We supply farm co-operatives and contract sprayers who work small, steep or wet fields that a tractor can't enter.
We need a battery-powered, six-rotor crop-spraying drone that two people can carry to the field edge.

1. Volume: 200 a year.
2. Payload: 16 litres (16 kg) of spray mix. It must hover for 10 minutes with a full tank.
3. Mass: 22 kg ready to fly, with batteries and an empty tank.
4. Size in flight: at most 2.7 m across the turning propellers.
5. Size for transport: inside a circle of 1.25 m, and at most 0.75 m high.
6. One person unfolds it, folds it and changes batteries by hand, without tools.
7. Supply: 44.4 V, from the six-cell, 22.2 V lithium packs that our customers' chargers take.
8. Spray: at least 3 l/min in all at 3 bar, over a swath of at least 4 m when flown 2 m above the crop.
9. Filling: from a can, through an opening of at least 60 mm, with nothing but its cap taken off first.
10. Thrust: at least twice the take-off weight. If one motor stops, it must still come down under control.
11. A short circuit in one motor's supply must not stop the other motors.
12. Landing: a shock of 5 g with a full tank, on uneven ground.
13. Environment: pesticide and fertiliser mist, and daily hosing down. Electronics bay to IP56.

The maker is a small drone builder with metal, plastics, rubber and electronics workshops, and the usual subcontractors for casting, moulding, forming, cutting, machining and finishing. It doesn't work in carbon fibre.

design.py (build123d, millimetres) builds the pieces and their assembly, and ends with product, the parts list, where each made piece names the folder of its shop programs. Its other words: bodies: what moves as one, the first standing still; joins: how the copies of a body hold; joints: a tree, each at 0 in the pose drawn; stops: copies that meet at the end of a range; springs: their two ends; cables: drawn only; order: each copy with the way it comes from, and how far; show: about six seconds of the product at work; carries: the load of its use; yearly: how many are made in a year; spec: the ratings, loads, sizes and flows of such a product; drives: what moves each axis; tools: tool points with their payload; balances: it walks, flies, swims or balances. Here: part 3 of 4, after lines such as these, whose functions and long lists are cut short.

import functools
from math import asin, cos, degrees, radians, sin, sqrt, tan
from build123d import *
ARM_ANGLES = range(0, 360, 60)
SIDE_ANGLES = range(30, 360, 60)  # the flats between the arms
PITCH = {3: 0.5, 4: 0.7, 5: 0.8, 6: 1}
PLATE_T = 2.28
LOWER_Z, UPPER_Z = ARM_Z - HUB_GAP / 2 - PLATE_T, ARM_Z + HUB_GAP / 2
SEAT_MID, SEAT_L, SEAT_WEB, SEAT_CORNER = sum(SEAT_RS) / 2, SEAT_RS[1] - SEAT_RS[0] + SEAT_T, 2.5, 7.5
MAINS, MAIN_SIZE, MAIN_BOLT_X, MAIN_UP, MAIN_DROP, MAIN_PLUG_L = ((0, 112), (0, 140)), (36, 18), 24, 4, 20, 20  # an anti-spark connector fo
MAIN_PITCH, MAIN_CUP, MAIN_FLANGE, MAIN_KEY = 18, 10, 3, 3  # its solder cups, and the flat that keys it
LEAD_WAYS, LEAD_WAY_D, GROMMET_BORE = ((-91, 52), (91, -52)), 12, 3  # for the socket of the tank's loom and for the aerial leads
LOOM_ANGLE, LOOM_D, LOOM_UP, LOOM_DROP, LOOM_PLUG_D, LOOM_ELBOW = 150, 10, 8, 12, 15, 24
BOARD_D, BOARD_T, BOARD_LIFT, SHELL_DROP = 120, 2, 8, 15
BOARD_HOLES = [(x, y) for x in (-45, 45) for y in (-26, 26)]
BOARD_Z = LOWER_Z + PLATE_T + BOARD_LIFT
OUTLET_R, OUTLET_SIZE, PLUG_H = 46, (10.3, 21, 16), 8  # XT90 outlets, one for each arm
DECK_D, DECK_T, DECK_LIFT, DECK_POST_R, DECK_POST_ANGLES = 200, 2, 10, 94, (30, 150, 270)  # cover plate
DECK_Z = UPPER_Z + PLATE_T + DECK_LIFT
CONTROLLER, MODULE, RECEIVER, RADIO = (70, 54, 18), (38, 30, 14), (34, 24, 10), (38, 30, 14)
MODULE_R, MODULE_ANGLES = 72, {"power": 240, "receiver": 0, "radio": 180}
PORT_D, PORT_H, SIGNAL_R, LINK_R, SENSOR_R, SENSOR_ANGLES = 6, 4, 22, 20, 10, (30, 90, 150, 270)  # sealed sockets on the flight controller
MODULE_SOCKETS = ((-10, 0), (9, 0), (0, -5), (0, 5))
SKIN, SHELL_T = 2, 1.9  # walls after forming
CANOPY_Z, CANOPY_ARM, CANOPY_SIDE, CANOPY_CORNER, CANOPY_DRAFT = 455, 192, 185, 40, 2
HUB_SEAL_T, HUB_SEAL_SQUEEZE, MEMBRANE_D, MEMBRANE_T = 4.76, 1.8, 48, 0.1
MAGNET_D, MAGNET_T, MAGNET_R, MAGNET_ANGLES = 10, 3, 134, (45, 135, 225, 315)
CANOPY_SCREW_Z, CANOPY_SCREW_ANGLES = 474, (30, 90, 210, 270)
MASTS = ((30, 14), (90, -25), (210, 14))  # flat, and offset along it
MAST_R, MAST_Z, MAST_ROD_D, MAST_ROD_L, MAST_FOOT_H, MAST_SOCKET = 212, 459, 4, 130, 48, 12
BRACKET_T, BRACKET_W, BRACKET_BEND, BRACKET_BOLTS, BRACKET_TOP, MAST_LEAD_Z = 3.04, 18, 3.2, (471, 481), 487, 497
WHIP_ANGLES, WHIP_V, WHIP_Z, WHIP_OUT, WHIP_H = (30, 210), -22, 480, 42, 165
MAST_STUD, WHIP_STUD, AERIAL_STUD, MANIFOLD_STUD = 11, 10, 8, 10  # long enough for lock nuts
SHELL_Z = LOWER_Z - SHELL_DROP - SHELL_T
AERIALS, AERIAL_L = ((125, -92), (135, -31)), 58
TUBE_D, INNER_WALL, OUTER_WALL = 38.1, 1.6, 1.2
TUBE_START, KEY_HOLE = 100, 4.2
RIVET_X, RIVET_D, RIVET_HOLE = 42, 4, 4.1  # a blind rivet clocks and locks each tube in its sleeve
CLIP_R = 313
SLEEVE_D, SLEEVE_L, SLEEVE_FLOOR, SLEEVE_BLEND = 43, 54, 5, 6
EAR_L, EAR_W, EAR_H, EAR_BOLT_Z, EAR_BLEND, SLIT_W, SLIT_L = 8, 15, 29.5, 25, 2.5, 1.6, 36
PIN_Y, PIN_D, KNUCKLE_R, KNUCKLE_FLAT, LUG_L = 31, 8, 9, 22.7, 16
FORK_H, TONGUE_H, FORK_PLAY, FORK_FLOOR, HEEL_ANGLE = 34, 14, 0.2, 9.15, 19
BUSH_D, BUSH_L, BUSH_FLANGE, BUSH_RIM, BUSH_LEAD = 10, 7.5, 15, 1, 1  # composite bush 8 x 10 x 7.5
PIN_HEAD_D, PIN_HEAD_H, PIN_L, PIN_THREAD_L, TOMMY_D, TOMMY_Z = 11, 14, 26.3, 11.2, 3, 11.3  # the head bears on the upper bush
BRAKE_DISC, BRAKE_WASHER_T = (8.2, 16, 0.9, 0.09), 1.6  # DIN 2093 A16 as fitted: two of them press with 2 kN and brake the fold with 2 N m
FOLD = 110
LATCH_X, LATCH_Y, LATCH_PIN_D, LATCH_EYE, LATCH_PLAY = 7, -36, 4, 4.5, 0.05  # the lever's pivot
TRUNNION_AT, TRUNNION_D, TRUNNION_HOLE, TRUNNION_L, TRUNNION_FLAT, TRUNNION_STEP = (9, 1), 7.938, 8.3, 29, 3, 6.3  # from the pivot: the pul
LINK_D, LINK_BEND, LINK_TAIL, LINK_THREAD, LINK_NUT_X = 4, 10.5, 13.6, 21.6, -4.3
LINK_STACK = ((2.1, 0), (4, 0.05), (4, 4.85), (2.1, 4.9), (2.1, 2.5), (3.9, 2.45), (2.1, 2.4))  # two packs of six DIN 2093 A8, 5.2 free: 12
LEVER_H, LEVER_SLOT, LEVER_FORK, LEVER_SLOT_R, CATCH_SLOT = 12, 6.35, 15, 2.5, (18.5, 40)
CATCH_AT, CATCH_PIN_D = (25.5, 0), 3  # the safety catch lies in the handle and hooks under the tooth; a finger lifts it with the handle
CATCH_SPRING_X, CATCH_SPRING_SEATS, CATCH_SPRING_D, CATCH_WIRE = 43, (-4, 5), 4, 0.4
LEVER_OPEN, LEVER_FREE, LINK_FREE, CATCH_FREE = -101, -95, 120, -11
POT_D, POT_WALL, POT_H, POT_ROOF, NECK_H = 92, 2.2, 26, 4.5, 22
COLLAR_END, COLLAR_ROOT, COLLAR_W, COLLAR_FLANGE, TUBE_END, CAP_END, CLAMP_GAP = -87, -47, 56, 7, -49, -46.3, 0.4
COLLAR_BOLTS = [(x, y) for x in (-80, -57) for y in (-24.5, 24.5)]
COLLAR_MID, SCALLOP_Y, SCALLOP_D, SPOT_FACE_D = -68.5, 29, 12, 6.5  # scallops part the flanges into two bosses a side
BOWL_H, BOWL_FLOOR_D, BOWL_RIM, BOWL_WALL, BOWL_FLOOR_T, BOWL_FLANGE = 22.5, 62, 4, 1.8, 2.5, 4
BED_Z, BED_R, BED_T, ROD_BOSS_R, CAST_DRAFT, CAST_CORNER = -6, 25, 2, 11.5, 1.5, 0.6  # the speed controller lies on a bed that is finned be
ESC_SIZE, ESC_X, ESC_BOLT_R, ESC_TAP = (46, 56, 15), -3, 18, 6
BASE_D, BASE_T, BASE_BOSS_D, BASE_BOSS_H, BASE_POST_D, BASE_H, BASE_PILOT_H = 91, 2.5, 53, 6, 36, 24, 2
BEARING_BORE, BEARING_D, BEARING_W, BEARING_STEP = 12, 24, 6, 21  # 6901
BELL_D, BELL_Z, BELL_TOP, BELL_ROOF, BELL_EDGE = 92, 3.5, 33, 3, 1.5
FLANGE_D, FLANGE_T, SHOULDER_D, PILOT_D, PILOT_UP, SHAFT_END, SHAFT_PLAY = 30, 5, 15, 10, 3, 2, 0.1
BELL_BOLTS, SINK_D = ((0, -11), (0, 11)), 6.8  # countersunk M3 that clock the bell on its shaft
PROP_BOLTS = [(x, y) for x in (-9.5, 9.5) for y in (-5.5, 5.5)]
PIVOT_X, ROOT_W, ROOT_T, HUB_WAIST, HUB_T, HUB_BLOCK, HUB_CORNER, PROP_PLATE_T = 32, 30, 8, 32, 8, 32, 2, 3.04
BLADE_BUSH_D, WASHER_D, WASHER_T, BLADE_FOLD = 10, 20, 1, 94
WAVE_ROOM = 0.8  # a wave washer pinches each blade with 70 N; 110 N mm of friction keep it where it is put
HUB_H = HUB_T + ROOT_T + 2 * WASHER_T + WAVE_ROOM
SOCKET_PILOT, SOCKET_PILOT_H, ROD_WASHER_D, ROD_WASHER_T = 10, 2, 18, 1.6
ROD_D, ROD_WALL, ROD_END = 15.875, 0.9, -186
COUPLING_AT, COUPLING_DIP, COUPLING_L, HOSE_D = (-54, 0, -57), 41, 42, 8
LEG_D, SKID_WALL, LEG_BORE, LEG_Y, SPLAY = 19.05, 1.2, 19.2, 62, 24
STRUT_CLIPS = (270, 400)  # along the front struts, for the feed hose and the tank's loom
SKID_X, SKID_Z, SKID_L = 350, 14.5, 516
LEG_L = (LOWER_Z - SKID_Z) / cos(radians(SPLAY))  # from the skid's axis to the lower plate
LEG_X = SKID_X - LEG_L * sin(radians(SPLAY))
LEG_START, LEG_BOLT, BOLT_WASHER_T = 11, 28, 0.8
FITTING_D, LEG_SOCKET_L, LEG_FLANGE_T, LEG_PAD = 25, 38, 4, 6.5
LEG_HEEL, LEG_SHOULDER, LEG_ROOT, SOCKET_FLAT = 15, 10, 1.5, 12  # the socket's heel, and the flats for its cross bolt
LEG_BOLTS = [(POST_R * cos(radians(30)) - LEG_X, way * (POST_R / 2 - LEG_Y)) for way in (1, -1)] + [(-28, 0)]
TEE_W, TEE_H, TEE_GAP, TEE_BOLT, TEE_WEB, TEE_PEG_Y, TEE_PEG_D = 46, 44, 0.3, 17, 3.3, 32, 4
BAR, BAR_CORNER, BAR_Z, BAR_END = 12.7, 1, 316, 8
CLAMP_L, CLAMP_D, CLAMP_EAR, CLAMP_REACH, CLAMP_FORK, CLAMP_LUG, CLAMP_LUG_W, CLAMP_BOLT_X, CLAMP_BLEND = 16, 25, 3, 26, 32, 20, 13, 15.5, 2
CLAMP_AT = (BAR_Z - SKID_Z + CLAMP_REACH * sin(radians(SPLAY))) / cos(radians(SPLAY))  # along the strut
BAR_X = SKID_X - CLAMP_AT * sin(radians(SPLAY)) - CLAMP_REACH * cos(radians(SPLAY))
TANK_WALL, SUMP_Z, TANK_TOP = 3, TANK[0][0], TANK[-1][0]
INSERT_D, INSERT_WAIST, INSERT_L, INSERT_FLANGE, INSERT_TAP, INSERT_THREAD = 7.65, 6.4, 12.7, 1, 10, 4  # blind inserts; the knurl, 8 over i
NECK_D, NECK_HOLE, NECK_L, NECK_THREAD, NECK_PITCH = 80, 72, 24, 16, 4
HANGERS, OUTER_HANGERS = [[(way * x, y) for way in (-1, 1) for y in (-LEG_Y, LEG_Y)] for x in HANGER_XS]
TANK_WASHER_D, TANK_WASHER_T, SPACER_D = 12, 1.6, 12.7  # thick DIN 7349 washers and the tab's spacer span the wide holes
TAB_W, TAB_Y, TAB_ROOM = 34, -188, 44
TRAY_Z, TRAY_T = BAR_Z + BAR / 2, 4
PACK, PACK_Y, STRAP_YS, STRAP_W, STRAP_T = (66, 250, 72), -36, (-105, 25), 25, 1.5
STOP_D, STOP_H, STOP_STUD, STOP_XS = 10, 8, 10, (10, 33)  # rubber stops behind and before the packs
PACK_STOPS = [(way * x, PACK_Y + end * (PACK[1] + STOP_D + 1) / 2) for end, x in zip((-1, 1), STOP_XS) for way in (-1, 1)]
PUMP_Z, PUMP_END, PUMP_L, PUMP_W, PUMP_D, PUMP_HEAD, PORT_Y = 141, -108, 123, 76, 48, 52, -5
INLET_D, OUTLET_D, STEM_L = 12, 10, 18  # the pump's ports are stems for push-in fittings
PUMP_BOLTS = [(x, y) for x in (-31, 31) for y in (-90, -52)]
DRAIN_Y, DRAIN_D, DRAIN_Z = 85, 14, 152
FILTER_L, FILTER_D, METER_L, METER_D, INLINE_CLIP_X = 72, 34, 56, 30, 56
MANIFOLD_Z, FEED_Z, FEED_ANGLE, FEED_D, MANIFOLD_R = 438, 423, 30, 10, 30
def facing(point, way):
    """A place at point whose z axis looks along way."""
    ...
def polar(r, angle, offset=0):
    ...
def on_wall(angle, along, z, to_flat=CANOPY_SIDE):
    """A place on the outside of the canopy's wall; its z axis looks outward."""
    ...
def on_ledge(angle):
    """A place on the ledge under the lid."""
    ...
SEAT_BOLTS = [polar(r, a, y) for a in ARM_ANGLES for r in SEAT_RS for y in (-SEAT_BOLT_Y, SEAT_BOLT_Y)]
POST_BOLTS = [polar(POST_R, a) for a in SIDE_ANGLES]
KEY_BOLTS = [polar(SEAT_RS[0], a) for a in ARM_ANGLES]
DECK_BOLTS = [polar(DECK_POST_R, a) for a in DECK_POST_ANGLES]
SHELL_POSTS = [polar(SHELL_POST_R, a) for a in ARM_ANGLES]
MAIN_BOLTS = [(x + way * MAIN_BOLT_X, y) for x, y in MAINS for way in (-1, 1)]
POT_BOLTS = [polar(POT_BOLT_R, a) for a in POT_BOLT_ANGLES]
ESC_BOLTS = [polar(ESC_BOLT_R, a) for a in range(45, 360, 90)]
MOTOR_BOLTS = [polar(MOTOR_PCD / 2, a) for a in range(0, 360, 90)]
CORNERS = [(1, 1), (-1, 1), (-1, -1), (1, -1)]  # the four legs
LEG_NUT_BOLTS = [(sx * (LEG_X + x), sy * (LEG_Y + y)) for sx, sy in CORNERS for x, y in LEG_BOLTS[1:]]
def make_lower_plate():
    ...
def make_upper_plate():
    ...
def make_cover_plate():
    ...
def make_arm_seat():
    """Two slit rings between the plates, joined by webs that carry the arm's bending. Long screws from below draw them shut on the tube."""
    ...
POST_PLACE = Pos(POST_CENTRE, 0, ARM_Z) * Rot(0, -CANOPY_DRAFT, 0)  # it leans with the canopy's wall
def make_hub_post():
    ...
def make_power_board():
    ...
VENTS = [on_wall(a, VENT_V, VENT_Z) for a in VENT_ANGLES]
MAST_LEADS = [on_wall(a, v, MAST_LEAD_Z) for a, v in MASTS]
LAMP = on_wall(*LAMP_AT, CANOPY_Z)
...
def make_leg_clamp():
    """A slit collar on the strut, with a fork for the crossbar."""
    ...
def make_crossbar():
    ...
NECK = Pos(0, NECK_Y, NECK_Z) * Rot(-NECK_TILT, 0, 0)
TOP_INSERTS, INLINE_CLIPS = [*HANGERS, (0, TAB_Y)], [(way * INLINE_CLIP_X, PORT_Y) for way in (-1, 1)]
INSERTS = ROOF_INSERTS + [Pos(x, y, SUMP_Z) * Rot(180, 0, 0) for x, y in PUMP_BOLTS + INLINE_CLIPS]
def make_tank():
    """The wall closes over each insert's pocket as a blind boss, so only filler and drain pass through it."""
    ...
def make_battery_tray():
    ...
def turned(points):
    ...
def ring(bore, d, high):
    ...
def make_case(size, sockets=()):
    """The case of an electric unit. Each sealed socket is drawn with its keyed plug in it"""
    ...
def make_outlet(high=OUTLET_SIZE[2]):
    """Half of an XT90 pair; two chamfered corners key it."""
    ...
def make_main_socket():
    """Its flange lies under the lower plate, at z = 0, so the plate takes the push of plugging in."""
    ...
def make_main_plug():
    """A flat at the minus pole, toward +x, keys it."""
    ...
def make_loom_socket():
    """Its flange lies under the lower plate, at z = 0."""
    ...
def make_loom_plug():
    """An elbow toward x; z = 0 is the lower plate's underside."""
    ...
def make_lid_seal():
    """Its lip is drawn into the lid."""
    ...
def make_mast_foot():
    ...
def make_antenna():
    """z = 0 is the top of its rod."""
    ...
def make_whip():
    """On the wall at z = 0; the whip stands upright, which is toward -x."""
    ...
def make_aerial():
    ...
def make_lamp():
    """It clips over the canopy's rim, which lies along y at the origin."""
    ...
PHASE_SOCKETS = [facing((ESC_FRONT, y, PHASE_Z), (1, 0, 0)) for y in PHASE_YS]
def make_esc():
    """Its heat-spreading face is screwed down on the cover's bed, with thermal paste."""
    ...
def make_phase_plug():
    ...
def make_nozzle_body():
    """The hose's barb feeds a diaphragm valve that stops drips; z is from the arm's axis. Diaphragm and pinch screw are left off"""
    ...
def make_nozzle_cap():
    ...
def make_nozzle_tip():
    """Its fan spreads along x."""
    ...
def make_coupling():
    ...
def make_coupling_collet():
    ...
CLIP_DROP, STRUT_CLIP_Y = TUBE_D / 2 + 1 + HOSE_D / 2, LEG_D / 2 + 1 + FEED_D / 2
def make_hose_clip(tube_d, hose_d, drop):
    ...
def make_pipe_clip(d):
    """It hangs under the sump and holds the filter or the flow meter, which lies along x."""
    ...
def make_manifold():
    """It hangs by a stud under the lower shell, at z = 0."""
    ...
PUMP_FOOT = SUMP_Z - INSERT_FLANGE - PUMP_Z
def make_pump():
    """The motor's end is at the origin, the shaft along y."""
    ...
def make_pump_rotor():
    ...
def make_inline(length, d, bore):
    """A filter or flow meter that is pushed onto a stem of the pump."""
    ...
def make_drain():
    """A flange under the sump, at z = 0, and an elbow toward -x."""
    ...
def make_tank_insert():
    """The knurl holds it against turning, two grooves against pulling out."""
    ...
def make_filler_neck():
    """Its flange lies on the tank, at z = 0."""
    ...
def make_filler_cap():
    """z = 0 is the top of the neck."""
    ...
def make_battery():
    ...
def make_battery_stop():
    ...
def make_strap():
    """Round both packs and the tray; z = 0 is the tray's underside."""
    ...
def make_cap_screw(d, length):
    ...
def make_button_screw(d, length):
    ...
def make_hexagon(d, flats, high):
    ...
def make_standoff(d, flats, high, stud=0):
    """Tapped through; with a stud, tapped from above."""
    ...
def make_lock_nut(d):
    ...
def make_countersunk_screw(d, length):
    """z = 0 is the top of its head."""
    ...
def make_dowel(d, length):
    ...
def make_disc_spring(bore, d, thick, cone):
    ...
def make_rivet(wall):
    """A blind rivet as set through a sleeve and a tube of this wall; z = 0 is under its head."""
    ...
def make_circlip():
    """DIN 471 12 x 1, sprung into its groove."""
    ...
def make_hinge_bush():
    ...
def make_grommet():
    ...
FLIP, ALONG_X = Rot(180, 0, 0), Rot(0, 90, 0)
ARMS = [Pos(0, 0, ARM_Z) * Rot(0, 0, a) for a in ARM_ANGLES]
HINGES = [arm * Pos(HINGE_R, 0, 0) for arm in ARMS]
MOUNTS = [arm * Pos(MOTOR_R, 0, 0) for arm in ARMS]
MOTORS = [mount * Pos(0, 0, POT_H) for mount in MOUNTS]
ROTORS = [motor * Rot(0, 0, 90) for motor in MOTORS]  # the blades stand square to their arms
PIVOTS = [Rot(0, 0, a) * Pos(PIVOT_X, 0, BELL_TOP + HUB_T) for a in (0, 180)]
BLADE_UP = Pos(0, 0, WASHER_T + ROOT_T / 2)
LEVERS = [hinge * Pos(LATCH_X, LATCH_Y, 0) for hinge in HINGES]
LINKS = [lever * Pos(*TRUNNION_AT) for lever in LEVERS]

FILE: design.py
LINK_LEGS = [link * Pos(0, 0, way * LINK_BEND) * ALONG_X for link in LINKS for way in (-1, 1)]
BRAKES = [hinge * Pos(0, PIN_Y, -FORK_H / 2) * FLIP for hinge in HINGES]
BRAKE_H = 2 * BRAKE_DISC[2] + BRAKE_DISC[3]
COUPLINGS = [mount * Pos(COUPLING_AT) * Rot(0, 90 + COUPLING_DIP, 0) for mount in MOUNTS]
LEGS = [Pos(sx * SKID_X, sy * LEG_Y, SKID_Z) * Rot(0, 0, 90 - 90 * sx) * Rot(0, -SPLAY, 0) for sx, sy in CORNERS]
SKIDS = [Pos(sx * SKID_X, 0, SKID_Z) * Rot(0, 0, 90 - 90 * sx) * Rot(0, -SPLAY, 0) * Rot(90, 0, 0) for sx in (1, -1)]
TEES = [Plane(origin=(0, 0, 0), x_dir=(0, way, 0), z_dir=(way, 0, 0)).location for way in (1, -1)]
MAST_FEET = [Rot(0, 0, a) * Pos(MAST_R, v, MAST_Z) for a, v in MASTS]
MAST_BOLTS = [on_wall(a, v, z) for a, v in MASTS for z in BRACKET_BOLTS]
WHIPS = [on_wall(a, WHIP_V, WHIP_Z) for a in WHIP_ANGLES]
ON_DECK = DECK_Z + DECK_T
MODULES = {name: Rot(0, 0, a) * Pos(MODULE_R, 0, ON_DECK) for name, a in MODULE_ANGLES.items()}
CONTROLLER_SOCKETS = [polar(r, a) for r, angles in ((SIGNAL_R, SIDE_ANGLES), (LINK_R, MODULE_ANGLES.values()), (SENSOR_R, SENSOR_ANGLES)) for a in angles]
LOOM = Pos(*LEAD_WAYS[0], LOWER_Z) * Rot(0, 0, LOOM_ANGLE)
FRONT_CLIPS = [leg * Pos(0, 0, z) * Rot(0, 0, turn) * ALONG_X for leg, turn in zip(LEGS, (-90, 90)) for z in STRUT_CLIPS]
PUMP = Pos(0, PUMP_END, PUMP_Z)
UPPER_TOP, PACK_Z = UPPER_Z + PLATE_T, TRAY_Z + TRAY_T
TRAY_SEATS, HANGER_SEATS = [Pos(x, y, PACK_Z) for x, y in TOP_INSERTS], [Pos(x, y, TRAY_Z) for x, y in OUTER_HANGERS]
PUMP_SEATS = [Pos(x, y, PUMP_Z + PUMP_FOOT - 3) * FLIP for x, y in PUMP_BOLTS + INLINE_CLIPS]

if __name__ == "__main__":
    seat, post, outlet, plug, magnet = make_arm_seat(), make_hub_post(), make_outlet(), make_outlet(PLUG_H), ring(0, MAGNET_D, MAGNET_T)
    main_socket, main_plug, membrane, grommet = make_main_socket(), make_main_plug(), ring(0, MEMBRANE_D, MEMBRANE_T), make_grommet()
    vent, mast_bracket, mast_foot, mast_rod, antenna, whip, aerial = make_vent(), make_mast_bracket(), make_mast_foot(), make_mast_rod(), make_antenna(), make_whip(), make_aerial()
    inner_tube, outer_tube, boot, hose_clip = make_inner_tube(), make_outer_tube(), make_arm_boot(), make_hose_clip(TUBE_D, HOSE_D, CLIP_DROP)
    inner_rivet, outer_rivet = make_rivet(INNER_WALL), make_rivet(OUTER_WALL)
    inner_hinge, outer_hinge, hinge_pin, hinge_bush = make_inner_hinge(), make_outer_hinge(), make_hinge_pin(), make_hinge_bush()
    brake_disc, brake_washer = make_disc_spring(*BRAKE_DISC), ring(6.4, 12, BRAKE_WASHER_T)
    latch_pin, link, lever, trunnion, link_stack = make_dowel(LATCH_PIN_D, LEVER_H), make_latch_link(), make_latch_lever(), make_latch_trunnion(), turned(LINK_STACK)
    catch, catch_pin, catch_spring = make_safety_catch(), make_dowel(CATCH_PIN_D, LEVER_H), make_catch_spring()

    mount, mount_cap, cover, esc, phase_plug = make_motor_mount(), make_mount_cap(), make_mount_cover(), make_esc(), make_phase_plug()
    base, bell, shaft, stator, windings, magnet_ring = make_motor_base(), make_motor_bell(), make_motor_shaft(), make_stator(), make_windings(), make_magnet_ring()
    inner_ring, outer_ring, circlip = ring(BEARING_BORE, 15.8, BEARING_W), ring(15.9, BEARING_D, BEARING_W), make_circlip()
    bearing_spacer, bell_screw = ring(BEARING_BORE + 0.2, SHOULDER_D, BASE_H + BASE_PILOT_H - 2 * BEARING_W), make_countersunk_screw(3, 8)
    prop_hub, prop_plate, blade_bush, blade_cw, blade_ccw = make_propeller_hub(), make_propeller_plate(), make_blade_bush(), make_blade_cw(), make_blade_ccw()
    blade_washer, wave_washer = ring(BLADE_BUSH_D + 0.1, WASHER_D, WASHER_T), ring(10.5, WASHER_D, WAVE_ROOM)  # the room that its waves take
    rod_socket, rod, nozzle, nozzle_cap, nozzle_tip = make_rod_socket(), make_nozzle_rod(), make_nozzle_body(), make_nozzle_cap(), make_nozzle_tip()
    coupling, collet, strut_clip = make_coupling(), make_coupling_collet(), make_hose_clip(LEG_D, FEED_D, STRUT_CLIP_Y)
    leg_socket, strut, skid, tee, sleeve, leg_clamp, crossbar = make_leg_socket(), make_strut(), make_skid(), make_tee_half(), make_skid_sleeve(), make_leg_clamp(), make_crossbar()
    insert, spacer, battery, strap, pack_stop = make_tank_insert(), ring(4.3, SPACER_D, BAR), make_battery(), make_strap(), make_battery_stop()
    cap = {size: make_cap_screw(*size) for size in ((3, 10), (3, 12), (3, 14), (3, 30), (4, 10), (4, 12), (4, 25), (4, 35))}
    button = {size: make_button_screw(*size) for size in ((3, 6), (3, 10), (4, 8), (4, 10), (4, 22), (4, 25), (5, 20), (6, 12))}
    lock_nut = {d: make_lock_nut(d) for d in (3, 4, 5, 6)}
    thin_nut, washer, rod_washer, tank_washer = make_hexagon(4, 7, 2), ring(4.3, 9, BOLT_WASHER_T), ring(6.4, ROD_WASHER_D, ROD_WASHER_T), ring(4.3, TANK_WASHER_D, TANK_WASHER_T)
    board_standoff, shell_standoff, deck_standoff = make_standoff(4, 7, BOARD_LIFT, 8), make_standoff(4, 7, SHELL_DROP), make_standoff(3, 5.5, DECK_LIFT)

    assembly = Compound(children=[
        Pos(0, 0, LOWER_Z) * make_lower_plate(),  # Lower plate-1
        Pos(0, 0, UPPER_Z) * make_upper_plate(),  # Upper plate-1
        *[arm * Pos(SEAT_MID, 0, 0) * seat for arm in ARMS],  # Arm seat
        *[Rot(0, 0, a) * POST_PLACE * post for a in SIDE_ANGLES],  # Hub post
        *[Pos(x, y, UPPER_TOP) * cap[4, 10] for x, y in SEAT_BOLTS + POST_BOLTS],  # Upper plate screw
        *[Pos(x, y, LOWER_Z) * FLIP * cap[4, 10] for x, y in SEAT_BOLTS[::2] + POST_BOLTS[1::3]],  # Lower plate screw
        *[Pos(x, y, LOWER_Z) * FLIP * cap[4, 35] for x, y in SEAT_BOLTS[1::2]],  # Seat pinch screw
        *[Pos(x, y, UPPER_TOP) * cap[4, 10] for x, y in KEY_BOLTS],  # Key screw
        Pos(0, 0, BOARD_Z) * make_power_board(),  # Power board-1
        *[Pos(x, y, LOWER_Z + PLATE_T) * board_standoff for x, y in BOARD_HOLES],  # Board standoff
        *[Pos(x, y, BOARD_Z + BOARD_T) * button[4, 8] for x, y in BOARD_HOLES],  # Board screw
        *[Rot(0, 0, a) * Pos(OUTLET_R, 0, BOARD_Z + BOARD_T) * outlet for a in ARM_ANGLES],  # Arm outlet
        *[Rot(0, 0, a) * Pos(OUTLET_R, 0, BOARD_Z + BOARD_T + OUTLET_SIZE[2]) * plug for a in ARM_ANGLES],  # Arm plug
        Pos(0, 0, DECK_Z) * make_cover_plate(),  # Cover plate-1
        *[Pos(x, y, UPPER_TOP) * deck_standoff for x, y in DECK_BOLTS],  # Cover standoff
        *[at * button[3, 6] for x, y in DECK_BOLTS for at in (Pos(x, y, ON_DECK), Pos(x, y, UPPER_Z) * FLIP)],  # Cover screw
        Pos(0, 0, ON_DECK) * make_case(CONTROLLER, CONTROLLER_SOCKETS),  # Flight controller-1
        MODULES["power"] * make_case(MODULE, MODULE_SOCKETS[:2]),  # Power module-1
        MODULES["receiver"] * make_case(RECEIVER, MODULE_SOCKETS),  # Receiver-1
        MODULES["radio"] * make_case(RADIO, MODULE_SOCKETS[:3]),  # Positioning radio-1
        Pos(0, 0, 0) * make_canopy(),  # Canopy-1
        *[on_wall(a, 0, CANOPY_SCREW_Z) * button[4, 10] for a in CANOPY_SCREW_ANGLES],  # Canopy screw
        *[at * Pos(0, 0, -SKIN) * Rot(0, 0, 90) * vent for at in VENTS],  # Vent
        *[at * Pos(0, 0, -SKIN - MEMBRANE_T) * membrane for at in VENTS],  # Vent membrane
        Pos(0, 0, HUB_SEAL_Z) * make_hub_seal(),  # Hub seal-1
        Pos(0, 0, 0) * make_lid_seal(),  # Lid seal-1
        Pos(0, 0, 0) * make_lid(),  # Lid-1
        *[on_ledge(a) * Pos(0, 0, z) * magnet for z in (0, MAGNET_T) for a in MAGNET_ANGLES],  # Magnet
        *[Rot(0, 0, a) * Pos(BRACKET_X, v, MAST_Z) * mast_bracket for a, v in MASTS],  # Mast bracket
        *[at * Pos(0, 0, BRACKET_T) * button[3, 10] for at in MAST_BOLTS],  # Bracket screw
        *[at * Pos(0, 0, -SKIN) * FLIP * lock_nut[3] for at in MAST_BOLTS],  # Bracket nut
        *[at * mast_foot for at in MAST_FEET],  # Mast foot
        *[at * Pos(0, 0, -BRACKET_T) * FLIP * lock_nut[5] for at in MAST_FEET],  # Mast nut
        *[at * Pos(0, 0, MAST_FOOT_H - MAST_SOCKET) * mast_rod for at in MAST_FEET],  # Mast rod
        *[at * Pos(0, 0, MAST_FOOT_H - MAST_SOCKET + MAST_ROD_L) * antenna for at in MAST_FEET],  # Satellite antenna
        *[at * whip for at in WHIPS],  # Radio whip
        *[at * Pos(0, 0, -SKIN) * FLIP * lock_nut[6] for at in WHIPS],  # Whip nut
        LAMP * make_lamp(),  # Status lamp-1
        Pos(0, 0, 0) * make_lower_shell(),  # Lower shell-1
        *[Pos(x, y, LOWER_Z - SHELL_DROP) * shell_standoff for x, y in BOARD_HOLES + SHELL_POSTS],  # Shell standoff
        *[Pos(x, y, LOWER_Z + PLATE_T) * button[4, 8] for x, y in SHELL_POSTS],  # Standoff screw
        *[Pos(x, y, SHELL_Z) * FLIP * button[4, 8] for x, y in BOARD_HOLES + SHELL_POSTS],  # Shell screw
        *[Pos(x, y, SHELL_Z) * aerial for x, y in AERIALS],  # Receiver aerial
        *[Pos(x, y, SHELL_Z + SHELL_T) * lock_nut[4] for x, y in AERIALS],  # Aerial nut
        *[at * grommet for at in [Pos(*LEAD_WAYS[1], LOWER_Z + (PLATE_T - SKIN) / 2), *[lead * Pos(0, 0, -SKIN) for lead in MAST_LEADS]]],  # Grommet
        LOOM * make_loom_socket(),  # Loom socket-1
        LOOM * Pos(0, 0, PLATE_T) * make_hexagon(LEAD_WAY_D, 15, 3),  # Loom nut-1
        LOOM * make_loom_plug(),  # Loom plug-1
        *[Pos(x, y, LOWER_Z) * main_socket for x, y in MAINS],  # Main socket
        *[Pos(x, y, LOWER_Z) * main_plug for x, y in MAINS],  # Main plug
        *[Pos(x, y, LOWER_Z - MAIN_FLANGE) * FLIP * cap[3, 10] for x, y in MAIN_BOLTS],  # Socket screw
        *[Pos(x, y, LOWER_Z + PLATE_T) * lock_nut[3] for x, y in MAIN_BOLTS],  # Socket nut
        Pos(0, 0, SHELL_Z) * make_manifold(),  # Manifold-1
        Pos(0, 0, SHELL_Z + SHELL_T) * lock_nut[6],  # Manifold nut-1
        *[arm * Pos(TUBE_START, 0, 0) * ALONG_X * inner_tube for arm in ARMS],  # Inner tube
        *[arm * Pos(OUTER_START, 0, 0) * ALONG_X * outer_tube for arm in ARMS],  # Outer tube
        *[arm * Pos(CANOPY_ARM - 0.5, 0, 0) * ALONG_X * boot for arm in ARMS],  # Arm boot
        *[arm * Pos(CLIP_R, 0, 0) * hose_clip for arm in ARMS],  # Hose clip
        *[at * inner_hinge for at in HINGES],  # Inner hinge
        *[at * outer_hinge for at in HINGES],  # Outer hinge
        *[at * facing((way * (SLEEVE_L - EAR_L / 2), -EAR_W / 2, z), (0, -1, 0)) * cap[3, 14] for at in HINGES for way in (-1, 1) for z in (-EAR_BOLT_Z, EAR_BOLT_Z)],  # Hinge screw
        *[at * facing((-RIVET_X, -SLEEVE_D / 2, 0), (0, -1, 0)) * inner_rivet for at in HINGES],  # Inner rivet
        *[at * outer_rivet for hinge, mount_at in zip(HINGES, MOUNTS) for at in (hinge * facing((RIVET_X, -SLEEVE_D / 2, 0), (0, -1, 0)), mount_at * Pos(COLLAR_MID, 0, SLEEVE_D / 2))],  # Outer rivet
        *[at * Pos(0, PIN_Y, 0) * side * Pos(0, 0, TONGUE_H / 2) * hinge_bush for at in HINGES for side in (Pos(), FLIP)],  # Hinge bush
        *[at * Pos(0, PIN_Y, TONGUE_H / 2 + BUSH_RIM) * hinge_pin for at in HINGES],  # Hinge pin
        *[at * Pos(0, 0, z) * brake_disc for at in BRAKES for z in (0, BRAKE_DISC[2])],  # Hinge spring
        *[at * Pos(0, 0, BRAKE_H) * brake_washer for at in BRAKES],  # Hinge washer
        *[at * Pos(0, 0, BRAKE_H + BRAKE_WASHER_T) * lock_nut[6] for at in BRAKES],  # Hinge nut
        *[at * lever for at in LEVERS],  # Latch lever
        *[at * Pos(0, 0, -LEVER_H / 2) * latch_pin for at in LEVERS],  # Latch pin
        *[at * trunnion for at in LINKS],  # Latch trunnion
        *[at * link for at in LINKS],  # Latch link
        *[at * Pos(0, 0, TRUNNION_FLAT) * link_stack for at in LINK_LEGS],  # Latch spring
        *[at * Pos(0, 0, TRUNNION_FLAT + LINK_STACK[3][1]) * lock_nut[4] for at in LINK_LEGS],  # Adjuster nut
        *[at * Pos(0, 0, LINK_NUT_X) * Rot(180, 0, 30) * thin_nut for at in LINK_LEGS],  # Link nut
        *[at * Pos(*CATCH_AT) * catch for at in LEVERS],  # Safety catch
        *[at * Pos(*CATCH_AT, -LEVER_H / 2) * catch_pin for at in LEVERS],  # Catch pin
        *[at * facing((CATCH_SPRING_X, CATCH_SPRING_SEATS[0], 0), (0, 1, 0)) * catch_spring for at in LEVERS],  # Catch spring
        *[at * mount for at in MOUNTS],  # Motor mount
        *[at * mount_cap for at in MOUNTS],  # Mount cap
        *[at * Pos(x, y, -COLLAR_FLANGE) * FLIP * cap[3, 14] for at in MOUNTS for x, y in COLLAR_BOLTS],  # Collar screw
        *[at * cover for at in MOUNTS],  # Mount cover
        *[at * Pos(x, y, -BOWL_FLANGE) * FLIP * cap[3, 10] for at in MOUNTS for x, y in POT_BOLTS],  # Mount screw
        *[at * esc for at in MOUNTS],  # Speed controller
        *[at * Pos(x, y, BED_Z - BED_T) * FLIP * button[3, 6] for at in MOUNTS for x, y in ESC_BOLTS],  # Controller screw
        *[at * socket * phase_plug for at in MOUNTS for socket in PHASE_SOCKETS],  # Phase plug
        *[at * base for at in MOTORS],  # Motor base
        *[at * Pos(x, y, -POT_ROOF) * FLIP * cap[4, 10] for at in MOTORS for x, y in MOTOR_BOLTS],  # Motor screw
        *[at * stator for at in MOTORS],  # Stator
        *[at * windings for at in MOTORS],  # Windings
        *[at * Pos(0, 0, z) * outer_ring for at in MOTORS for z in (-BASE_PILOT_H, BASE_H - BEARING_W)],  # Bearing outer ring
        *[at * Pos(0, 0, z) * inner_ring for at in MOTORS for z in (-BASE_PILOT_H, BASE_H - BEARING_W)],  # Bearing inner ring
        *[at * Pos(0, 0, BEARING_W - BASE_PILOT_H) * bearing_spacer for at in MOTORS],  # Bearing spacer
        *[at * shaft for at in ROTORS],  # Motor shaft
        *[at * bell for at in ROTORS],  # Motor bell
        *[at * Pos(x, y, BELL_TOP - 0.04) * bell_screw for at in ROTORS for x, y in BELL_BOLTS],  # Bell screw
        *[at * magnet_ring for at in ROTORS],  # Magnet ring
        *[at * Pos(0, 0, CIRCLIP_Z + 0.05) * circlip for at in ROTORS],  # Shaft circlip
        *[at * Pos(0, 0, BELL_TOP) * prop_hub for at in ROTORS],  # Propeller hub
        *[at * Pos(0, 0, BELL_TOP + HUB_H) * prop_plate for at in ROTORS],  # Propeller plate
        *[at * Pos(x, y, BELL_TOP + HUB_H + PROP_PLATE_T) * cap[3, 30] for at in ROTORS for x, y in PROP_BOLTS],  # Propeller screw
        *[at * pivot * blade_bush for at in ROTORS for pivot in PIVOTS],  # Blade bush
        *[at * pivot * Pos(0, 0, z) * blade_washer for at in ROTORS for pivot in PIVOTS for z in (0, WASHER_T + ROOT_T)],  # Blade washer
        *[at * pivot * Pos(0, 0, 2 * WASHER_T + ROOT_T) * wave_washer for at in ROTORS for pivot in PIVOTS],  # Blade spring
        *[at * pivot * Pos(0, 0, HUB_H - HUB_T + PROP_PLATE_T) * button[5, 20] for at in ROTORS for pivot in PIVOTS],  # Blade bolt
        *[at * pivot * BLADE_UP * blade_cw for at in ROTORS[::2] for pivot in PIVOTS],  # Blade CW
        *[at * pivot * BLADE_UP * blade_ccw for at in ROTORS[1::2] for pivot in PIVOTS],  # Blade CCW
        *[at * Pos(0, 0, -BOWL_H) * rod_socket for at in MOUNTS],  # Rod socket
        *[at * Pos(0, 0, BOWL_FLOOR_T - BOWL_H) * rod_washer for at in MOUNTS],  # Rod washer
        *[at * Pos(0, 0, BOWL_FLOOR_T - BOWL_H + ROD_WASHER_T) * button[6, 12] for at in MOUNTS],  # Rod screw
        *[at * Pos(0, 0, ROD_END) * rod for at in MOUNTS],  # Nozzle rod
        *[at * nozzle for at in MOUNTS],  # Nozzle body
        *[at * nozzle_cap for at in MOUNTS],  # Nozzle cap
        *[Pos(at.position) * nozzle_tip for at in MOUNTS],  # Nozzle tip
        *[at * coupling for at in COUPLINGS],  # Hose coupling
        *[at * collet for at in COUPLINGS],  # Coupling collet
        *[leg * Pos(0, 0, LEG_L) * leg_socket for leg in LEGS],  # Leg socket
        *[Pos(sx * (LEG_X + x), sy * (LEG_Y + y), LOWER_Z - LEG_FLANGE_T) * FLIP * cap[4, 12] for sx, sy in CORNERS for x, y in LEG_BOLTS],  # Leg socket screw
        *[Pos(x, y, LOWER_Z + PLATE_T) * lock_nut[4] for x, y in LEG_NUT_BOLTS],  # Leg socket nut
        *[leg * strut for leg in LEGS],  # Strut
        *[leg * facing((0, way * SOCKET_FLAT, LEG_L - LEG_BOLT), (0, way, 0)) * washer for leg in LEGS for way in (-1, 1)],  # Strut washer
        *[leg * facing((0, -SOCKET_FLAT - BOLT_WASHER_T, LEG_L - LEG_BOLT), (0, -1, 0)) * cap[4, 35] for leg in LEGS],  # Strut bolt
        *[leg * facing((0, SOCKET_FLAT + BOLT_WASHER_T, LEG_L - LEG_BOLT), (0, 1, 0)) * lock_nut[4] for leg in LEGS],  # Strut nut
        *[at * skid for at in SKIDS],  # Skid
        *[at * side * Pos(0, 0, SKID_L / 2) * sleeve for at in SKIDS for side in (Pos(), FLIP)],  # Skid sleeve
        *[leg * side * tee for leg in LEGS for side in TEES],  # Tee half
        *[leg * TEES[0] * Pos(x, TEE_BOLT, TEE_WEB) * cap[3, 12] for leg in LEGS for x in (-TEE_BOLT, TEE_BOLT)],  # Tee screw
        *[leg * TEES[1] * Pos(-x, TEE_BOLT, TEE_WEB) * lock_nut[3] for leg in LEGS for x in (-TEE_BOLT, TEE_BOLT)],  # Tee nut
        *[leg * Pos(0, 0, CLAMP_AT) * leg_clamp for leg in LEGS],  # Leg clamp
        *[leg * facing((CLAMP_BOLT_X, -CLAMP_LUG_W / 2, CLAMP_AT), (0, -1, 0)) * cap[3, 12] for leg in LEGS],  # Clamp screw
        *[at * strut_clip for at in FRONT_CLIPS],  # Strut clip
        *[Pos(0, y, BAR_Z) * crossbar for y in (LEG_Y, -LEG_Y)],  # Crossbar
        *[facing((sx * BAR_X, sy * (LEG_Y + CLAMP_W / 2), BAR_Z), (0, sy, 0)) * cap[4, 25] for sx, sy in CORNERS],  # Crossbar bolt
        *[facing((sx * BAR_X, sy * (LEG_Y - CLAMP_W / 2), BAR_Z), (0, -sy, 0)) * lock_nut[4] for sx, sy in CORNERS],  # Crossbar nut
        Pos(0, 0, 0) * make_tank(),  # Tank-1
        *[at * insert for at in INSERTS],  # Tank insert
        NECK * make_filler_neck(),  # Filler neck-1
        NECK * Pos(0, 0, NECK_L) * make_filler_cap(),  # Filler cap-1
        Pos(0, DRAIN_Y, SUMP_Z) * make_drain(),  # Drain elbow-1
        Pos(0, 0, TRAY_Z) * make_battery_tray(),  # Battery tray-1
        Pos(0, TAB_Y, TRAY_Z - BAR) * spacer,  # Tray spacer-1
        *[at * tank_washer for at in TRAY_SEATS],  # Tank washer
        *[at * Pos(0, 0, TANK_WASHER_T) * button[4, 25] for at in TRAY_SEATS],  # Tank screw
        *[at * tank_washer for at in HANGER_SEATS],  # Hanger washer
        *[at * Pos(0, 0, TANK_WASHER_T) * button[4, 22] for at in HANGER_SEATS],  # Hanger screw
        *[Pos(x, y, PACK_Z) * pack_stop for x, y in PACK_STOPS],  # Battery stop
        *[Pos(x, y, TRAY_Z) * FLIP * lock_nut[4] for x, y in PACK_STOPS],  # Stop nut
        *[Pos(way * (PACK[0] + 1) / 2, PACK_Y, PACK_Z) * battery for way in (-1, 1)],  # Battery
        *[Pos(0, y, TRAY_Z) * strap for y in STRAP_YS],  # Battery strap
        PUMP * make_pump(),  # Pump-1
        PUMP * facing((0, 0, 0), (0, 1, 0)) * make_pump_rotor(),  # Pump rotor-1
        *[at * washer for at in PUMP_SEATS],  # Pump washer
        *[at * Pos(0, 0, BOLT_WASHER_T) * button[4, 10] for at in PUMP_SEATS],  # Pump screw
        facing((-PUMP_HEAD / 2, PORT_Y, PUMP_Z), (-1, 0, 0)) * make_inline(FILTER_L, FILTER_D, INLET_D),  # Filter-1
        facing((PUMP_HEAD / 2, PORT_Y, PUMP_Z), (1, 0, 0)) * make_inline(METER_L, METER_D, OUTLET_D),  # Flow meter-1
        Pos(*INLINE_CLIPS[0], PUMP_Z) * make_pipe_clip(FILTER_D),  # Filter clip-1
        Pos(*INLINE_CLIPS[1], PUMP_Z) * make_pipe_clip(METER_D),  # Meter clip-1
    ])


# ================================================================ product
SIX = range(len(ARM_ANGLES))
ABOVE, BELOW = [0, 0, 1], [0, 0, -1]


def point(place, x=0, y=0, z=0):
    return [round(v, 3) for v in (place * Pos(x, y, z)).position]


def heading(place, x=0, y=0, z=0):
    return [round(v, 6) for v in ((place * Pos(x, y, z)).position - place.position).normalized()]


def one(name, k=0):
    return f"{name}-{k + 1}"


def some(name, count, k=0):
    """The copies of a piece that the k-th arm, leg or mast has."""
    return [one(name, count * k + i) for i in range(count)]


def made(folder, material, finish, **more):
    return {"folder": folder, "material": material, "finish": finish, **more}


def unit(name, material, finish, grams, **more):
    return {"bought": name, "material": material, "finish": finish, "grams": grams, **more}


def thread(male, d, start, end, pitch=None):
    return {"male": male, "d": d, "pitch": pitch or PITCH[d], "from": [0, 0, start], "to": [0, 0, end]}


def put(copies, way=ABOVE, travel=40, **more):
    return {"put": [copies] if isinstance(copies, str) else copies, "from": way, "travel": travel, **more}


def group(name, *steps):
    return {"group": name, "steps": list(steps)}


ALUMINIUM, ANODISED, LAMINATE, NYLON, STAINLESS = "aluminium 6061-T6", "black anodised", "phenolic laminate", "PA6-GF30", "stainless steel 303"
BLACK, WHITE = "black plastic", "white plastic"
MOTOR_KIT = "frameless outrunner motor 8120, 120 KV, 36 slots, 42 magnets, 44.4 V, 3 N m, 6 N m at 75 A"
PUMP_KIT = "diaphragm pump with brushless motor and controller, 12S, 36 to 52 V, 60 W, 5 l/min, 3.5 bar, IP67"
NOZZLE_KIT = "spray nozzle with anti-drip valve, indexing bayonet cap and fan tip 110-015 (0.6 l/min at 3 bar), clamp for 16 mm rod"
COUPLING_KIT, XT90 = "push-in straight coupling, 8 mm hose", "XT90 connector pair with sealing boots, 90 A"
RIVET_KIT = "sealed blind rivet 4 x 8, dome head, stainless, grip 2.5 to 4.5"
LOOM_KIT = "M12 circular connector pair, panel socket with O-ring and elbow plug, A-coded, 5 pins, 60 V, 4 A, IP67"
QS12 = "QS12 anti-spark connector pair, sealed, panel mount with gasket, 250 A, 500 A peak"

# Screws that go into tapped metal, and the links' thin nuts, are set with medium thread locker; all other nuts have a nylon insert.
SCREWS = {"ISO4762 M3x10": ["Mount screw", "Socket screw"], "ISO4762 M3x12": ["Tee screw", "Clamp screw"], "ISO4762 M3x14": ["Hinge screw", "Collar screw"],
          "ISO4762 M3x30": ["Propeller screw"], "ISO4762 M4x10": ["Key screw", "Motor screw", "Upper plate screw", "Lower plate screw"],
          "ISO4762 M4x12": ["Leg socket screw"], "ISO4762 M4x25": ["Crossbar bolt"], "ISO4762 M4x35": ["Seat pinch screw", "Strut bolt"],
          "ISO7380 M3x6": ["Cover screw", "Controller screw"], "ISO7380 M3x10": ["Bracket screw"], "ISO7380 M4x8": ["Board screw", "Shell screw", "Standoff screw"], "ISO7380 M4x10": ["Canopy screw", "Pump screw"],
          "ISO7380 M4x22": ["Hanger screw"], "ISO7380 M4x25": ["Tank screw"], "ISO7380 M5x20": ["Blade bolt"], "ISO7380 M6x12": ["Rod screw"], "ISO10642 M3x8": ["Bell screw"],
          "ISO2338 3x12": ["Catch pin"], "ISO4035 M4": ["Link nut"], "ISO7089 M4": ["Strut washer", "Pump washer"], "ISO7089 M6": ["Hinge washer"],
          "ISO10511 M3": ["Bracket nut", "Socket nut", "Tee nut"], "ISO10511 M4": ["Leg socket nut", "Strut nut", "Crossbar nut", "Aerial nut", "Adjuster nut", "Stop nut"],
          "ISO7040 M5": ["Mast nut"], "ISO7040 M6": ["Whip nut", "Manifold nut", "Hinge nut"]}

PIECES = {
    "Lower plate": made("lower_plate", "aluminium 7075-T6", ANODISED),
    "Upper plate": made("upper_plate", "aluminium 7075-T6", ANODISED),
    "Cover plate": made("cover_plate", LAMINATE, BLACK),
    "Arm seat": made("arm_seat", ALUMINIUM, ANODISED),
    "Hub post": made("hub_post", ALUMINIUM, ANODISED),
    "Power board": made("power_board", "FR4", "green plastic"),
    "Canopy": made("canopy", "ASA", WHITE),
    "Vent": made("vent", "ASA", WHITE),
    "Lid": made("lid", "ASA", WHITE),
    "Hub seal": made("hub_seal", "foam", "black rubber"),
    "Lower shell": made("lower_shell", "ASA", WHITE),
    "Mast bracket": made("mast_bracket", "aluminium 5052-H32", ANODISED),
    "Mast rod": made("mast_rod", "aluminium 7075-T6", "aluminium"),
    "Inner tube": made("inner_tube", ALUMINIUM, ANODISED),
    "Outer tube": made("outer_tube", ALUMINIUM, ANODISED),
    "Arm boot": made("arm_boot", "rubber EPDM", "black rubber"),
    "Inner hinge": made("inner_hinge", ALUMINIUM, ANODISED),
    "Outer hinge": made("outer_hinge", ALUMINIUM, ANODISED),
    "Hinge pin": made("hinge_pin", "stainless steel 420", "blackened steel", threads=[thread(True, 6, -PIN_L - THREAD_RELIEF[1], PIN_TIP)]),
    "Latch trunnion": made("latch_trunnion", STAINLESS, "blackened steel"),
    "Latch link": made("latch_link", "stainless steel 304", "blackened steel",
                       threads=[{**thread(True, 4, 0, 0), "from": [LINK_TAIL - LINK_THREAD, 0, z], "to": [LINK_TAIL, 0, z]} for z in (-LINK_BEND, LINK_BEND)]),
    "Latch lever": made("latch_lever", "aluminium 7075-T6", ANODISED),
    "Safety catch": made("safety_catch", "aluminium 7075-T6", ANODISED),
    "Catch spring": made("catch_spring", "stainless steel 304", "stainless steel"),
    "Motor mount": made("motor_mount", ALUMINIUM, ANODISED),
    "Mount cap": made("mount_cap", ALUMINIUM, ANODISED),
    "Mount cover": made("mount_cover", "aluminium A380", "black paint"),
    "Motor base": made("motor_base", ALUMINIUM, ANODISED),
    "Motor bell": made("motor_bell", ALUMINIUM, ANODISED),
    "Motor shaft": made("motor_shaft", STAINLESS, "stainless steel"),
    "Propeller hub": made("propeller_hub", "aluminium 7075-T6", ANODISED),
    "Propeller plate": made("propeller_plate", "aluminium 7075-T6", ANODISED),
    "Blade bush": made("blade_bush", STAINLESS, "stainless steel"),
    "Blade CW": made("blade_cw", NYLON, "#333333 plastic"),
    "Blade CCW": made("blade_ccw", NYLON, "#333333 plastic"),
    "Rod socket": made("rod_socket", ALUMINIUM, ANODISED),
    "Nozzle rod": made("nozzle_rod", ALUMINIUM, ANODISED),
    "Leg socket": made("leg_socket", "aluminium 7075-T6", ANODISED),
    "Strut": made("strut", "aluminium 7075-T6", ANODISED),
    "Skid": made("skid", ALUMINIUM, ANODISED),
    "Skid sleeve": made("skid_sleeve", "foam", "black rubber"),
    "Tee half": made("tee_half", NYLON, BLACK),
    "Leg clamp": made("leg_clamp", ALUMINIUM, ANODISED),
    "Crossbar": made("crossbar", ALUMINIUM, ANODISED),
    "Tank": made("tank", "HDPE", WHITE),
    "Battery tray": made("battery_tray", LAMINATE, BLACK),
    "Stator": unit(MOTOR_KIT, "electrical steel", "grey steel", 200),
    "Windings": unit(MOTOR_KIT, "copper", "copper", 125),
    "Magnet ring": unit(MOTOR_KIT, "steel and neodymium", "nickel", 115),
    "Bearing outer ring": {"bought": "BEARING 6901"},  # with two rubber seals; balls and seals are left off
    "Bearing inner ring": {"bought": "BEARING 6901"},
    "Shaft circlip": unit("shaft circlip DIN 471 12 x 1, groove 11.5 x 1.1", "spring steel", "blackened spring steel", 0.496, flexible=True),
    "Bearing spacer": unit("precision spacer 12.2 x 15 x 14, aluminium", "aluminium", "aluminium", 2.3),
    "Speed controller": unit("potted field-oriented speed controller, 12S, 80 A, with aluminium base", "aluminium", ANODISED, 85,
                             threads=[{**thread(False, 3, 0, 0), "from": [x, y, BED_Z], "to": [x, y, BED_Z + ESC_TAP]} for x, y in ESC_BOLTS]),
    "Phase plug": unit("3.5 mm bullet plug in a sealing sleeve, 80 A", "brass", BLACK, 1),
    "Hinge spring": unit("stainless disc spring 16 x 8.2 x 0.9, 1.25 high when free, 1010 N as fitted", "stainless steel", "stainless steel", 1.05),
    "Latch spring": unit("disc spring stack, two packs of six DIN 2093 A 8 x 4.2 x 0.4, 1260 N", "stainless steel", "stainless steel", 1.38),
    "Latch pin": unit("hardened dowel pin ISO 8734 4 x 12, stainless C1", "stainless steel 420", "stainless steel", 1.15),
    "Inner rivet": unit(RIVET_KIT, "stainless steel", "blackened steel", 1.2, set=True),
    "Outer rivet": unit(RIVET_KIT, "stainless steel", "blackened steel", 1.2, set=True),
    "Blade spring": unit("wave washer 10.5 x 20, two nested layers of 0.2, three waves, 1.3 high when free, 70 N at 0.8", "stainless spring steel 301", "stainless steel", 0.72, flexible=True),
    "Blade washer": unit("ptfe washer 10.1 x 20 x 1", "ptfe", BLACK, 0.5),
    "Hinge bush": unit("flanged composite bush 8 x 10 x 7.5, flange 15", "mild steel strip with sintered bronze and PTFE lining", "tin-plated steel", 2.33),
    "Rod washer": unit("large or penny washer ISO7093 M6, 18 x 1.6, zinc steel", "mild steel", "zinc steel", 2.79),
    "Magnet": {"bought": "MAGNET 10x3"},
    "Board standoff": unit("male-female hexagon standoff M4 x 8 + 8, 7 across flats, brass", "brass", "brass", 3, threads=[thread(True, 4, -1.05, -8), thread(False, 4, BOARD_LIFT, 1.5)]),
    "Shell standoff": unit("hexagon standoff M4 x 15, female-female, 7 across flats, brass", "brass", "brass", 4, threads=[thread(False, 4, z, SHELL_DROP / 2) for z in (0, SHELL_DROP)]),
    "Cover standoff": unit("hexagon standoff M3 x 10, female-female, 5.5 across flats, brass", "brass", "brass", 1.7, threads=[thread(False, 3, z, DECK_LIFT / 2) for z in (0, DECK_LIFT)]),
    "Arm outlet": unit(XT90, "PA6", "yellow plastic", 6),
    "Arm plug": unit(XT90, "PA6", "yellow plastic", 6),
    "Main socket": unit(QS12, "PA6", BLACK, 30),
    "Main plug": unit(QS12, "PA6", BLACK, 30),
    "Loom socket": unit(LOOM_KIT, "brass", "nickel", 10, threads=[thread(True, LEAD_WAY_D, 0, LOOM_UP, 1)]),
    "Loom nut": unit("panel nut M12 x 1, 15 across flats", "brass", "nickel", 2, threads=[thread(False, LEAD_WAY_D, 0, 3, 1)]),
    "Loom plug": unit(LOOM_KIT, "brass", BLACK, 12),
    "Vent membrane": unit("self-adhesive ePTFE vent membrane, 48 mm", "fabric", "black fabric", 0.2),
    "Lid seal": unit("self-adhesive EPDM lip seal, 6 x 6.5, 770 long", "rubber", "black rubber", 10),
    "Flight controller": unit("crop-spraying flight controller with IMU and barometer, sealed to IP67, 5 V 3 W", "aluminium", "dark grey paint", 90),
    "Power module": unit("potted power module, 60 V to 5 V 3 A, with voltage sensing, IP67", "aluminium", "dark grey paint", 35),
    "Receiver": unit("potted 2.4 GHz control receiver, IP67, 5 V 0.5 W", "ABS", BLACK, 15),
    "Positioning radio": unit("RTK positioning module with data radio, sealed to IP67, 5 V 2 W", "aluminium", "dark grey paint", 35),
    "Mast foot": unit("antenna mast foot for 4 mm rod, M5 stud", "aluminium", ANODISED, 16, threads=[thread(True, 5, 0, -MAST_STUD)]),
    "Satellite antenna": unit("GNSS antenna with compass, 58 mm, 5 V", "ABS", "#4a4a4a plastic", 36),
    "Radio whip": unit("whip antenna with elbow and bulkhead thread, 165 mm", "TPE", BLACK, 18, threads=[thread(True, 6, 0, -WHIP_STUD)]),
    "Receiver aerial": unit("2.4 GHz stub aerial, 58 mm, M4 stud", "TPE", BLACK, 4, threads=[thread(True, 4, 0, AERIAL_STUD)]),
    "Status lamp": unit("clip-on status LED module, 5 V 0.3 W", "PC", BLACK, 3),
    "Grommet": unit("split rubber grommet for a 12 mm hole, 12 x 3, 2 mm panel", "rubber", "black rubber", 0.7, flexible=True),
    "Manifold": unit("push-in manifold, one 10 mm inlet, six 8 mm outlets, M6 stud", "acetal", BLACK, 55, threads=[thread(True, 6, 0, MANIFOLD_STUD)]),
    "Hose clip": unit("hose clip for 38 mm tube and 8 mm hose, nylon", "PA6", BLACK, 1, flexible=True),
    "Strut clip": unit("hose clip for 19 mm tube and 10 mm hose, nylon", "PA6", BLACK, 0.6, flexible=True),
    "Filter clip": unit("screw-on pipe clip, 34 mm, nylon", "PA6", BLACK, 3),
    "Meter clip": unit("screw-on pipe clip, 30 mm, nylon", "PA6", BLACK, 3),
    "Hose coupling": unit(COUPLING_KIT, "PBT", BLACK, 5),  # it hangs between two hoses, which are drawn as one
    "Coupling collet": unit(COUPLING_KIT, "acetal", "#18a8d8 plastic", 0.5),
    "Nozzle body": unit(NOZZLE_KIT, "acetal", BLACK, 36),
    "Nozzle cap": unit(NOZZLE_KIT, "acetal", "#f0e020 plastic", 8),
    "Nozzle tip": unit(NOZZLE_KIT, "acetal", "#b8a818 plastic", 1),
    "Tank insert": unit("blind headed heat-set insert M4 x 12.7, knurled 8.0 for a 7.6 hole, aluminium", "aluminium", "aluminium", 1.4, threads=[thread(False, INSERT_THREAD, INSERT_FLANGE, -INSERT_TAP)]),
    "Filler neck": unit("spin-weld tank neck 80 x 4", "HDPE", WHITE, 42, threads=[thread(True, NECK_D, NECK_L, NECK_L - NECK_THREAD, NECK_PITCH)]),
    "Filler cap": unit("vented tank cap 80 x 4 with gasket", "PP", BLACK, 42, threads=[thread(False, NECK_D, 0, -NECK_THREAD, NECK_PITCH)]),
    "Drain elbow": unit("spin-weld tank elbow, push-in, 12 mm hose", "HDPE", BLACK, 7),
    "Tray spacer": unit("aluminium spacer 4.3 x 12.7 x 12.7", "aluminium", "aluminium", 3.8),
    **{name: unit("thick washer DIN 7349 M4, 4.3 x 12 x 1.6, stainless A2, 200 HV", "stainless steel A2", "stainless steel", 1.24) for name in ("Tank washer", "Hanger washer")},
    "Battery": unit("lithium polymer pack 6S 22.2 V 22 Ah 25 C, with protection board, thermistor, balance socket and 4 AWG leads", "lithium polymer", BLACK, 2750),
    "Battery stop": unit("rubber buffer 10 x 8, M4 stud", "rubber and steel", "black rubber", 2.5, threads=[thread(True, 4, 0, -STOP_STUD)]),
    "Battery strap": unit("hook-and-loop battery strap 25 x 500", "fabric", "black fabric", 12),
    "Pump": unit(PUMP_KIT, "PA6", BLACK, 290),
    "Pump rotor": unit(PUMP_KIT, "steel", "steel", 98),
    "Filter": unit("inline liquid filter, 50 mesh, push-in 12 mm", "PP", BLACK, 35),
    "Flow meter": unit("turbine flow meter, 0.3 to 6 l/min, 5 V, push-in 10 mm", "acetal", BLACK, 35),
    **{name: {"bought": size, "material": "stainless steel A2"} for size, names in SCREWS.items() for name in names},
}


def blades(k):
    return some("Blade CCW" if k % 2 else "Blade CW", 2, k // 2)


ARM_PIECES = {"Outer hinge": 1, "Hinge bush": 2, "Latch pin": 1, "Outer tube": 1, "Outer rivet": 2, "Motor mount": 1, "Mount cap": 1, "Collar screw": 4, "Mount cover": 1, "Mount screw": 4,
              "Speed controller": 1, "Controller screw": 4, "Phase plug": 3, "Motor base": 1, "Motor screw": 4, "Stator": 1, "Windings": 1, "Bearing outer ring": 2, "Rod socket": 1,
              "Rod washer": 1, "Rod screw": 1, "Nozzle rod": 1, "Nozzle body": 1, "Nozzle cap": 1, "Nozzle tip": 1, "Hose coupling": 1, "Coupling collet": 1}
ROTOR_PIECES = {"Motor shaft": 1, "Bearing inner ring": 2, "Bearing spacer": 1, "Motor bell": 1, "Bell screw": 2, "Magnet ring": 1, "Shaft circlip": 1, "Propeller hub": 1, "Propeller plate": 1,
                "Propeller screw": 4, "Blade bush": 2, "Blade washer": 4, "Blade spring": 2, "Blade bolt": 2}
LEVER_PIECES, LINK_PIECES = {"Latch lever": 1, "Catch pin": 1, "Catch spring": 1}, {"Latch trunnion": 1, "Latch link": 1, "Latch spring": 2, "Adjuster nut": 2, "Link nut": 2}
BODIES, JOINTS, STOPS, DRIVES, SPRINGS = {"frame": ["Lower plate-1"], "pump rotor": ["Pump rotor-1"]}, [], [], [], []
JOINS = [["Drain elbow-1", "Tank-1", "weld"], ["Filler neck-1", "Tank-1", "weld"], ["Status lamp-1", "Canopy-1", "clamp"], ["Hub seal-1", "Lower plate-1", "glue"], ["Lid seal-1", "Canopy-1", "glue"],
         ["Filter-1", "Pump-1", "press"], ["Flow meter-1", "Pump-1", "press"],  # push-in collets with O-rings
         ["Filter clip-1", "Filter-1", "clamp"], ["Meter clip-1", "Flow meter-1", "clamp"],
         ["Loom plug-1", "Loom socket-1", "press"], *[[one("Main plug", k), one("Main socket", k), "press"] for k in range(2)],  # sprung contacts, pulled apart by hand
         *[[copy, "Canopy-1", "glue"] for copy in some("Vent", 2) + some("Vent membrane", 2)],
         *[[copy, "Tank-1", "press"] for copy in some("Tank insert", len(INSERTS))],
         *[[one(name), "Cover plate-1", "glue"] for name in ("Flight controller", "Power module", "Receiver", "Positioning radio")],  # damping foam tape
         *[[strap, held, "tie"] for strap in some("Battery strap", 2) for held in ("Battery tray-1", *some("Battery", 2))],  # closed by hook and loop
         *[join for low, high in zip(some("Magnet", 4), some("Magnet", 4, 1)) for join in ([low, "Canopy-1", "glue"], [high, "Lid-1", "glue"], [high, low, "magnet"])],
         *[[one("Mast rod", k), one(name, k), "glue"] for k in range(3) for name in ("Mast foot", "Satellite antenna")],
         *[join for k in range(4) for join in ([one("Leg clamp", k), one("Strut", k), "clamp"], [one("Strut clip", k), one("Strut", k // 2), "clamp"])],
         *[[one("Skid sleeve", k), one("Skid", k // 2), "press"] for k in range(4)]]  # stretched on, as are the arms' boots
for k in SIX:
    n, hinge = k + 1, HINGES[k]
    for body, pieces in (("arm", ARM_PIECES), ("rotor", ROTOR_PIECES), ("lever", LEVER_PIECES), ("link", LINK_PIECES), ("catch", {"Safety catch": 1})):
        BODIES[f"{body} {n}"] = [copy for name, count in pieces.items() for copy in some(name, count, k)]
    BODIES[f"arm {n}"] += some("Hinge screw", 4, k)[2:]
    unlatched = {f"catch {n}": CATCH_FREE, f"link {n}": LINK_FREE}
    JOINTS += [
        # The latch holds an arm open; folded, it is braked by the flanges of its bushes
        {"name": f"fold {n}", "type": "hinge", "on": "frame", "moves": f"arm {n}", "at": point(hinge, 0, PIN_Y), "axis": ABOVE, "range": [0, FOLD],
         "after": {**unlatched, f"lever {n}": LEVER_FREE, f"blade {n}a": 90, f"blade {n}b": -90}, "holds_by": [one("Hinge pin", k), one("Hinge bush", 2 * k)]},
        {"name": f"lever {n}", "type": "hinge", "on": f"arm {n}", "moves": f"lever {n}", "at": point(LEVERS[k]), "axis": ABOVE, "range": [LEVER_OPEN, 0], "after": unlatched,
         "holds_by": [one("Safety catch", k), one("Outer hinge", k)]},
        # The link is a bail: it swings freely in the lever, and a finger lays it over its hook
        {"name": f"link {n}", "type": "hinge", "on": f"lever {n}", "moves": f"link {n}", "at": point(LINKS[k]), "axis": ABOVE, "slack": True},
        {"name": f"catch {n}", "type": "hinge", "on": f"lever {n}", "moves": f"catch {n}", "at": point(LEVERS[k], *CATCH_AT), "axis": ABOVE, "range": [CATCH_FREE, 0]},
        {"name": f"rotor {n}", "type": "hinge", "on": f"arm {n}", "moves": f"rotor {n}", "at": point(MOTORS[k]), "axis": ABOVE}]
    STOPS += [{"joint": f"fold {n}", "at": at, "between": [one("Outer hinge", k), one("Inner hinge", k)]} for at in (0, FOLD)]
    STOPS += [{"joint": f"lever {n}", "at": 0, "between": [one("Latch lever", k), one("Outer hinge", k)]},
              {"joint": f"catch {n}", "at": 0, "between": [one("Safety catch", k), one("Latch lever", k)]}]
    SPRINGS.append({"copy": one("Catch spring", k), **{end: [f"{body} {n}", point(LEVERS[k], CATCH_SPRING_X, y)] for end, body, y in zip(("from", "to"), ("lever", "catch"), CATCH_SPRING_SEATS)}})
    for letter, blade, pivot, washer in zip("ab", blades(k), PIVOTS, some("Blade washer", 4, k)[1::2]):
        BODIES[f"blade {n}{letter}"] = [blade]
        JOINTS.append({"name": f"blade {n}{letter}", "type": "hinge", "on": f"rotor {n}", "moves": f"blade {n}{letter}", "at": point(ROTORS[k] * pivot), "axis": ABOVE,
                       "range": [-BLADE_FOLD, BLADE_FOLD], "holds_by": [washer, blade]})
    DRIVES.append({"joint": f"rotor {n}", "by": [one("Stator", k), one("Magnet ring", k)], "rated": 3, "peak": 6, "speed": 26400, "brake": False})
    JOINS += [[one(a, k), one(b, k), how] for a, b, how in (
        ("Arm seat", "Inner tube", "clamp"), ("Inner tube", "Inner hinge", "glue"), ("Outer tube", "Outer hinge", "glue"), ("Outer tube", "Mount cap", "clamp"), ("Arm boot", "Inner tube", "press"),
        ("Inner rivet", "Inner tube", "stake"), ("Latch pin", "Outer hinge", "press"), ("Catch pin", "Latch lever", "press"), ("Hose clip", "Inner tube", "clamp"),
        ("Stator", "Motor base", "glue"), ("Magnet ring", "Motor bell", "glue"), ("Nozzle rod", "Rod socket", "glue"), ("Nozzle body", "Nozzle rod", "clamp"))]
    JOINS += [[copy, one(holder, k), how] for name, count, holder, how in (
        ("Hinge bush", 2, "Outer hinge", "press"), ("Outer rivet", 2, "Outer tube", "stake"), ("Bearing outer ring", 2, "Motor base", "press"), ("Phase plug", 3, "Speed controller", "press"))
        for copy in some(name, count, k)]
    JOINS.append([one("Arm outlet", k), "Power board-1", "solder"])
JOINTS.append({"name": "pump", "type": "hinge", "on": "frame", "moves": "pump rotor", "at": point(PUMP), "axis": [0, 1, 0]})
DRIVES.append({"joint": "pump", "by": ["Pump-1", "Pump rotor-1"], "rated": 0.16, "peak": 0.4, "speed": 21000, "brake": False})


def lever_steps(k):
    """The lever is built up aside, and pinned to the outer hinge before the link covers the pin."""
    n, arm = k + 1, ARMS[k]
    out, pin_side, latch_side = heading(arm, 1), heading(arm, 0, 1), heading(arm, 0, -1)
    return [group(f"lever {n}", put(one("Latch lever", k)), put(one("Catch spring", k), pin_side), put(one("Safety catch", k), pin_side), put(one("Catch pin", k)), put(one("Latch trunnion", k))),
            {"put": [f"@lever {n}"], "path": [[3 * v for v in out], [40 * v for v in latch_side]]}, put(one("Latch pin", k))]


def link_steps(k):
    """The link goes round its hook and through the trunnion; its nuts set the pull."""
    out, back = heading(ARMS[k], 1), heading(ARMS[k], -1)
    return [group(f"link {k + 1}", put(one("Latch link", k)), put(some("Link nut", 2, k), out)), put(f"@link {k + 1}", back),
            put(some("Latch spring", 2, k), out, 15), put(some("Adjuster nut", 2, k), out, 15)]
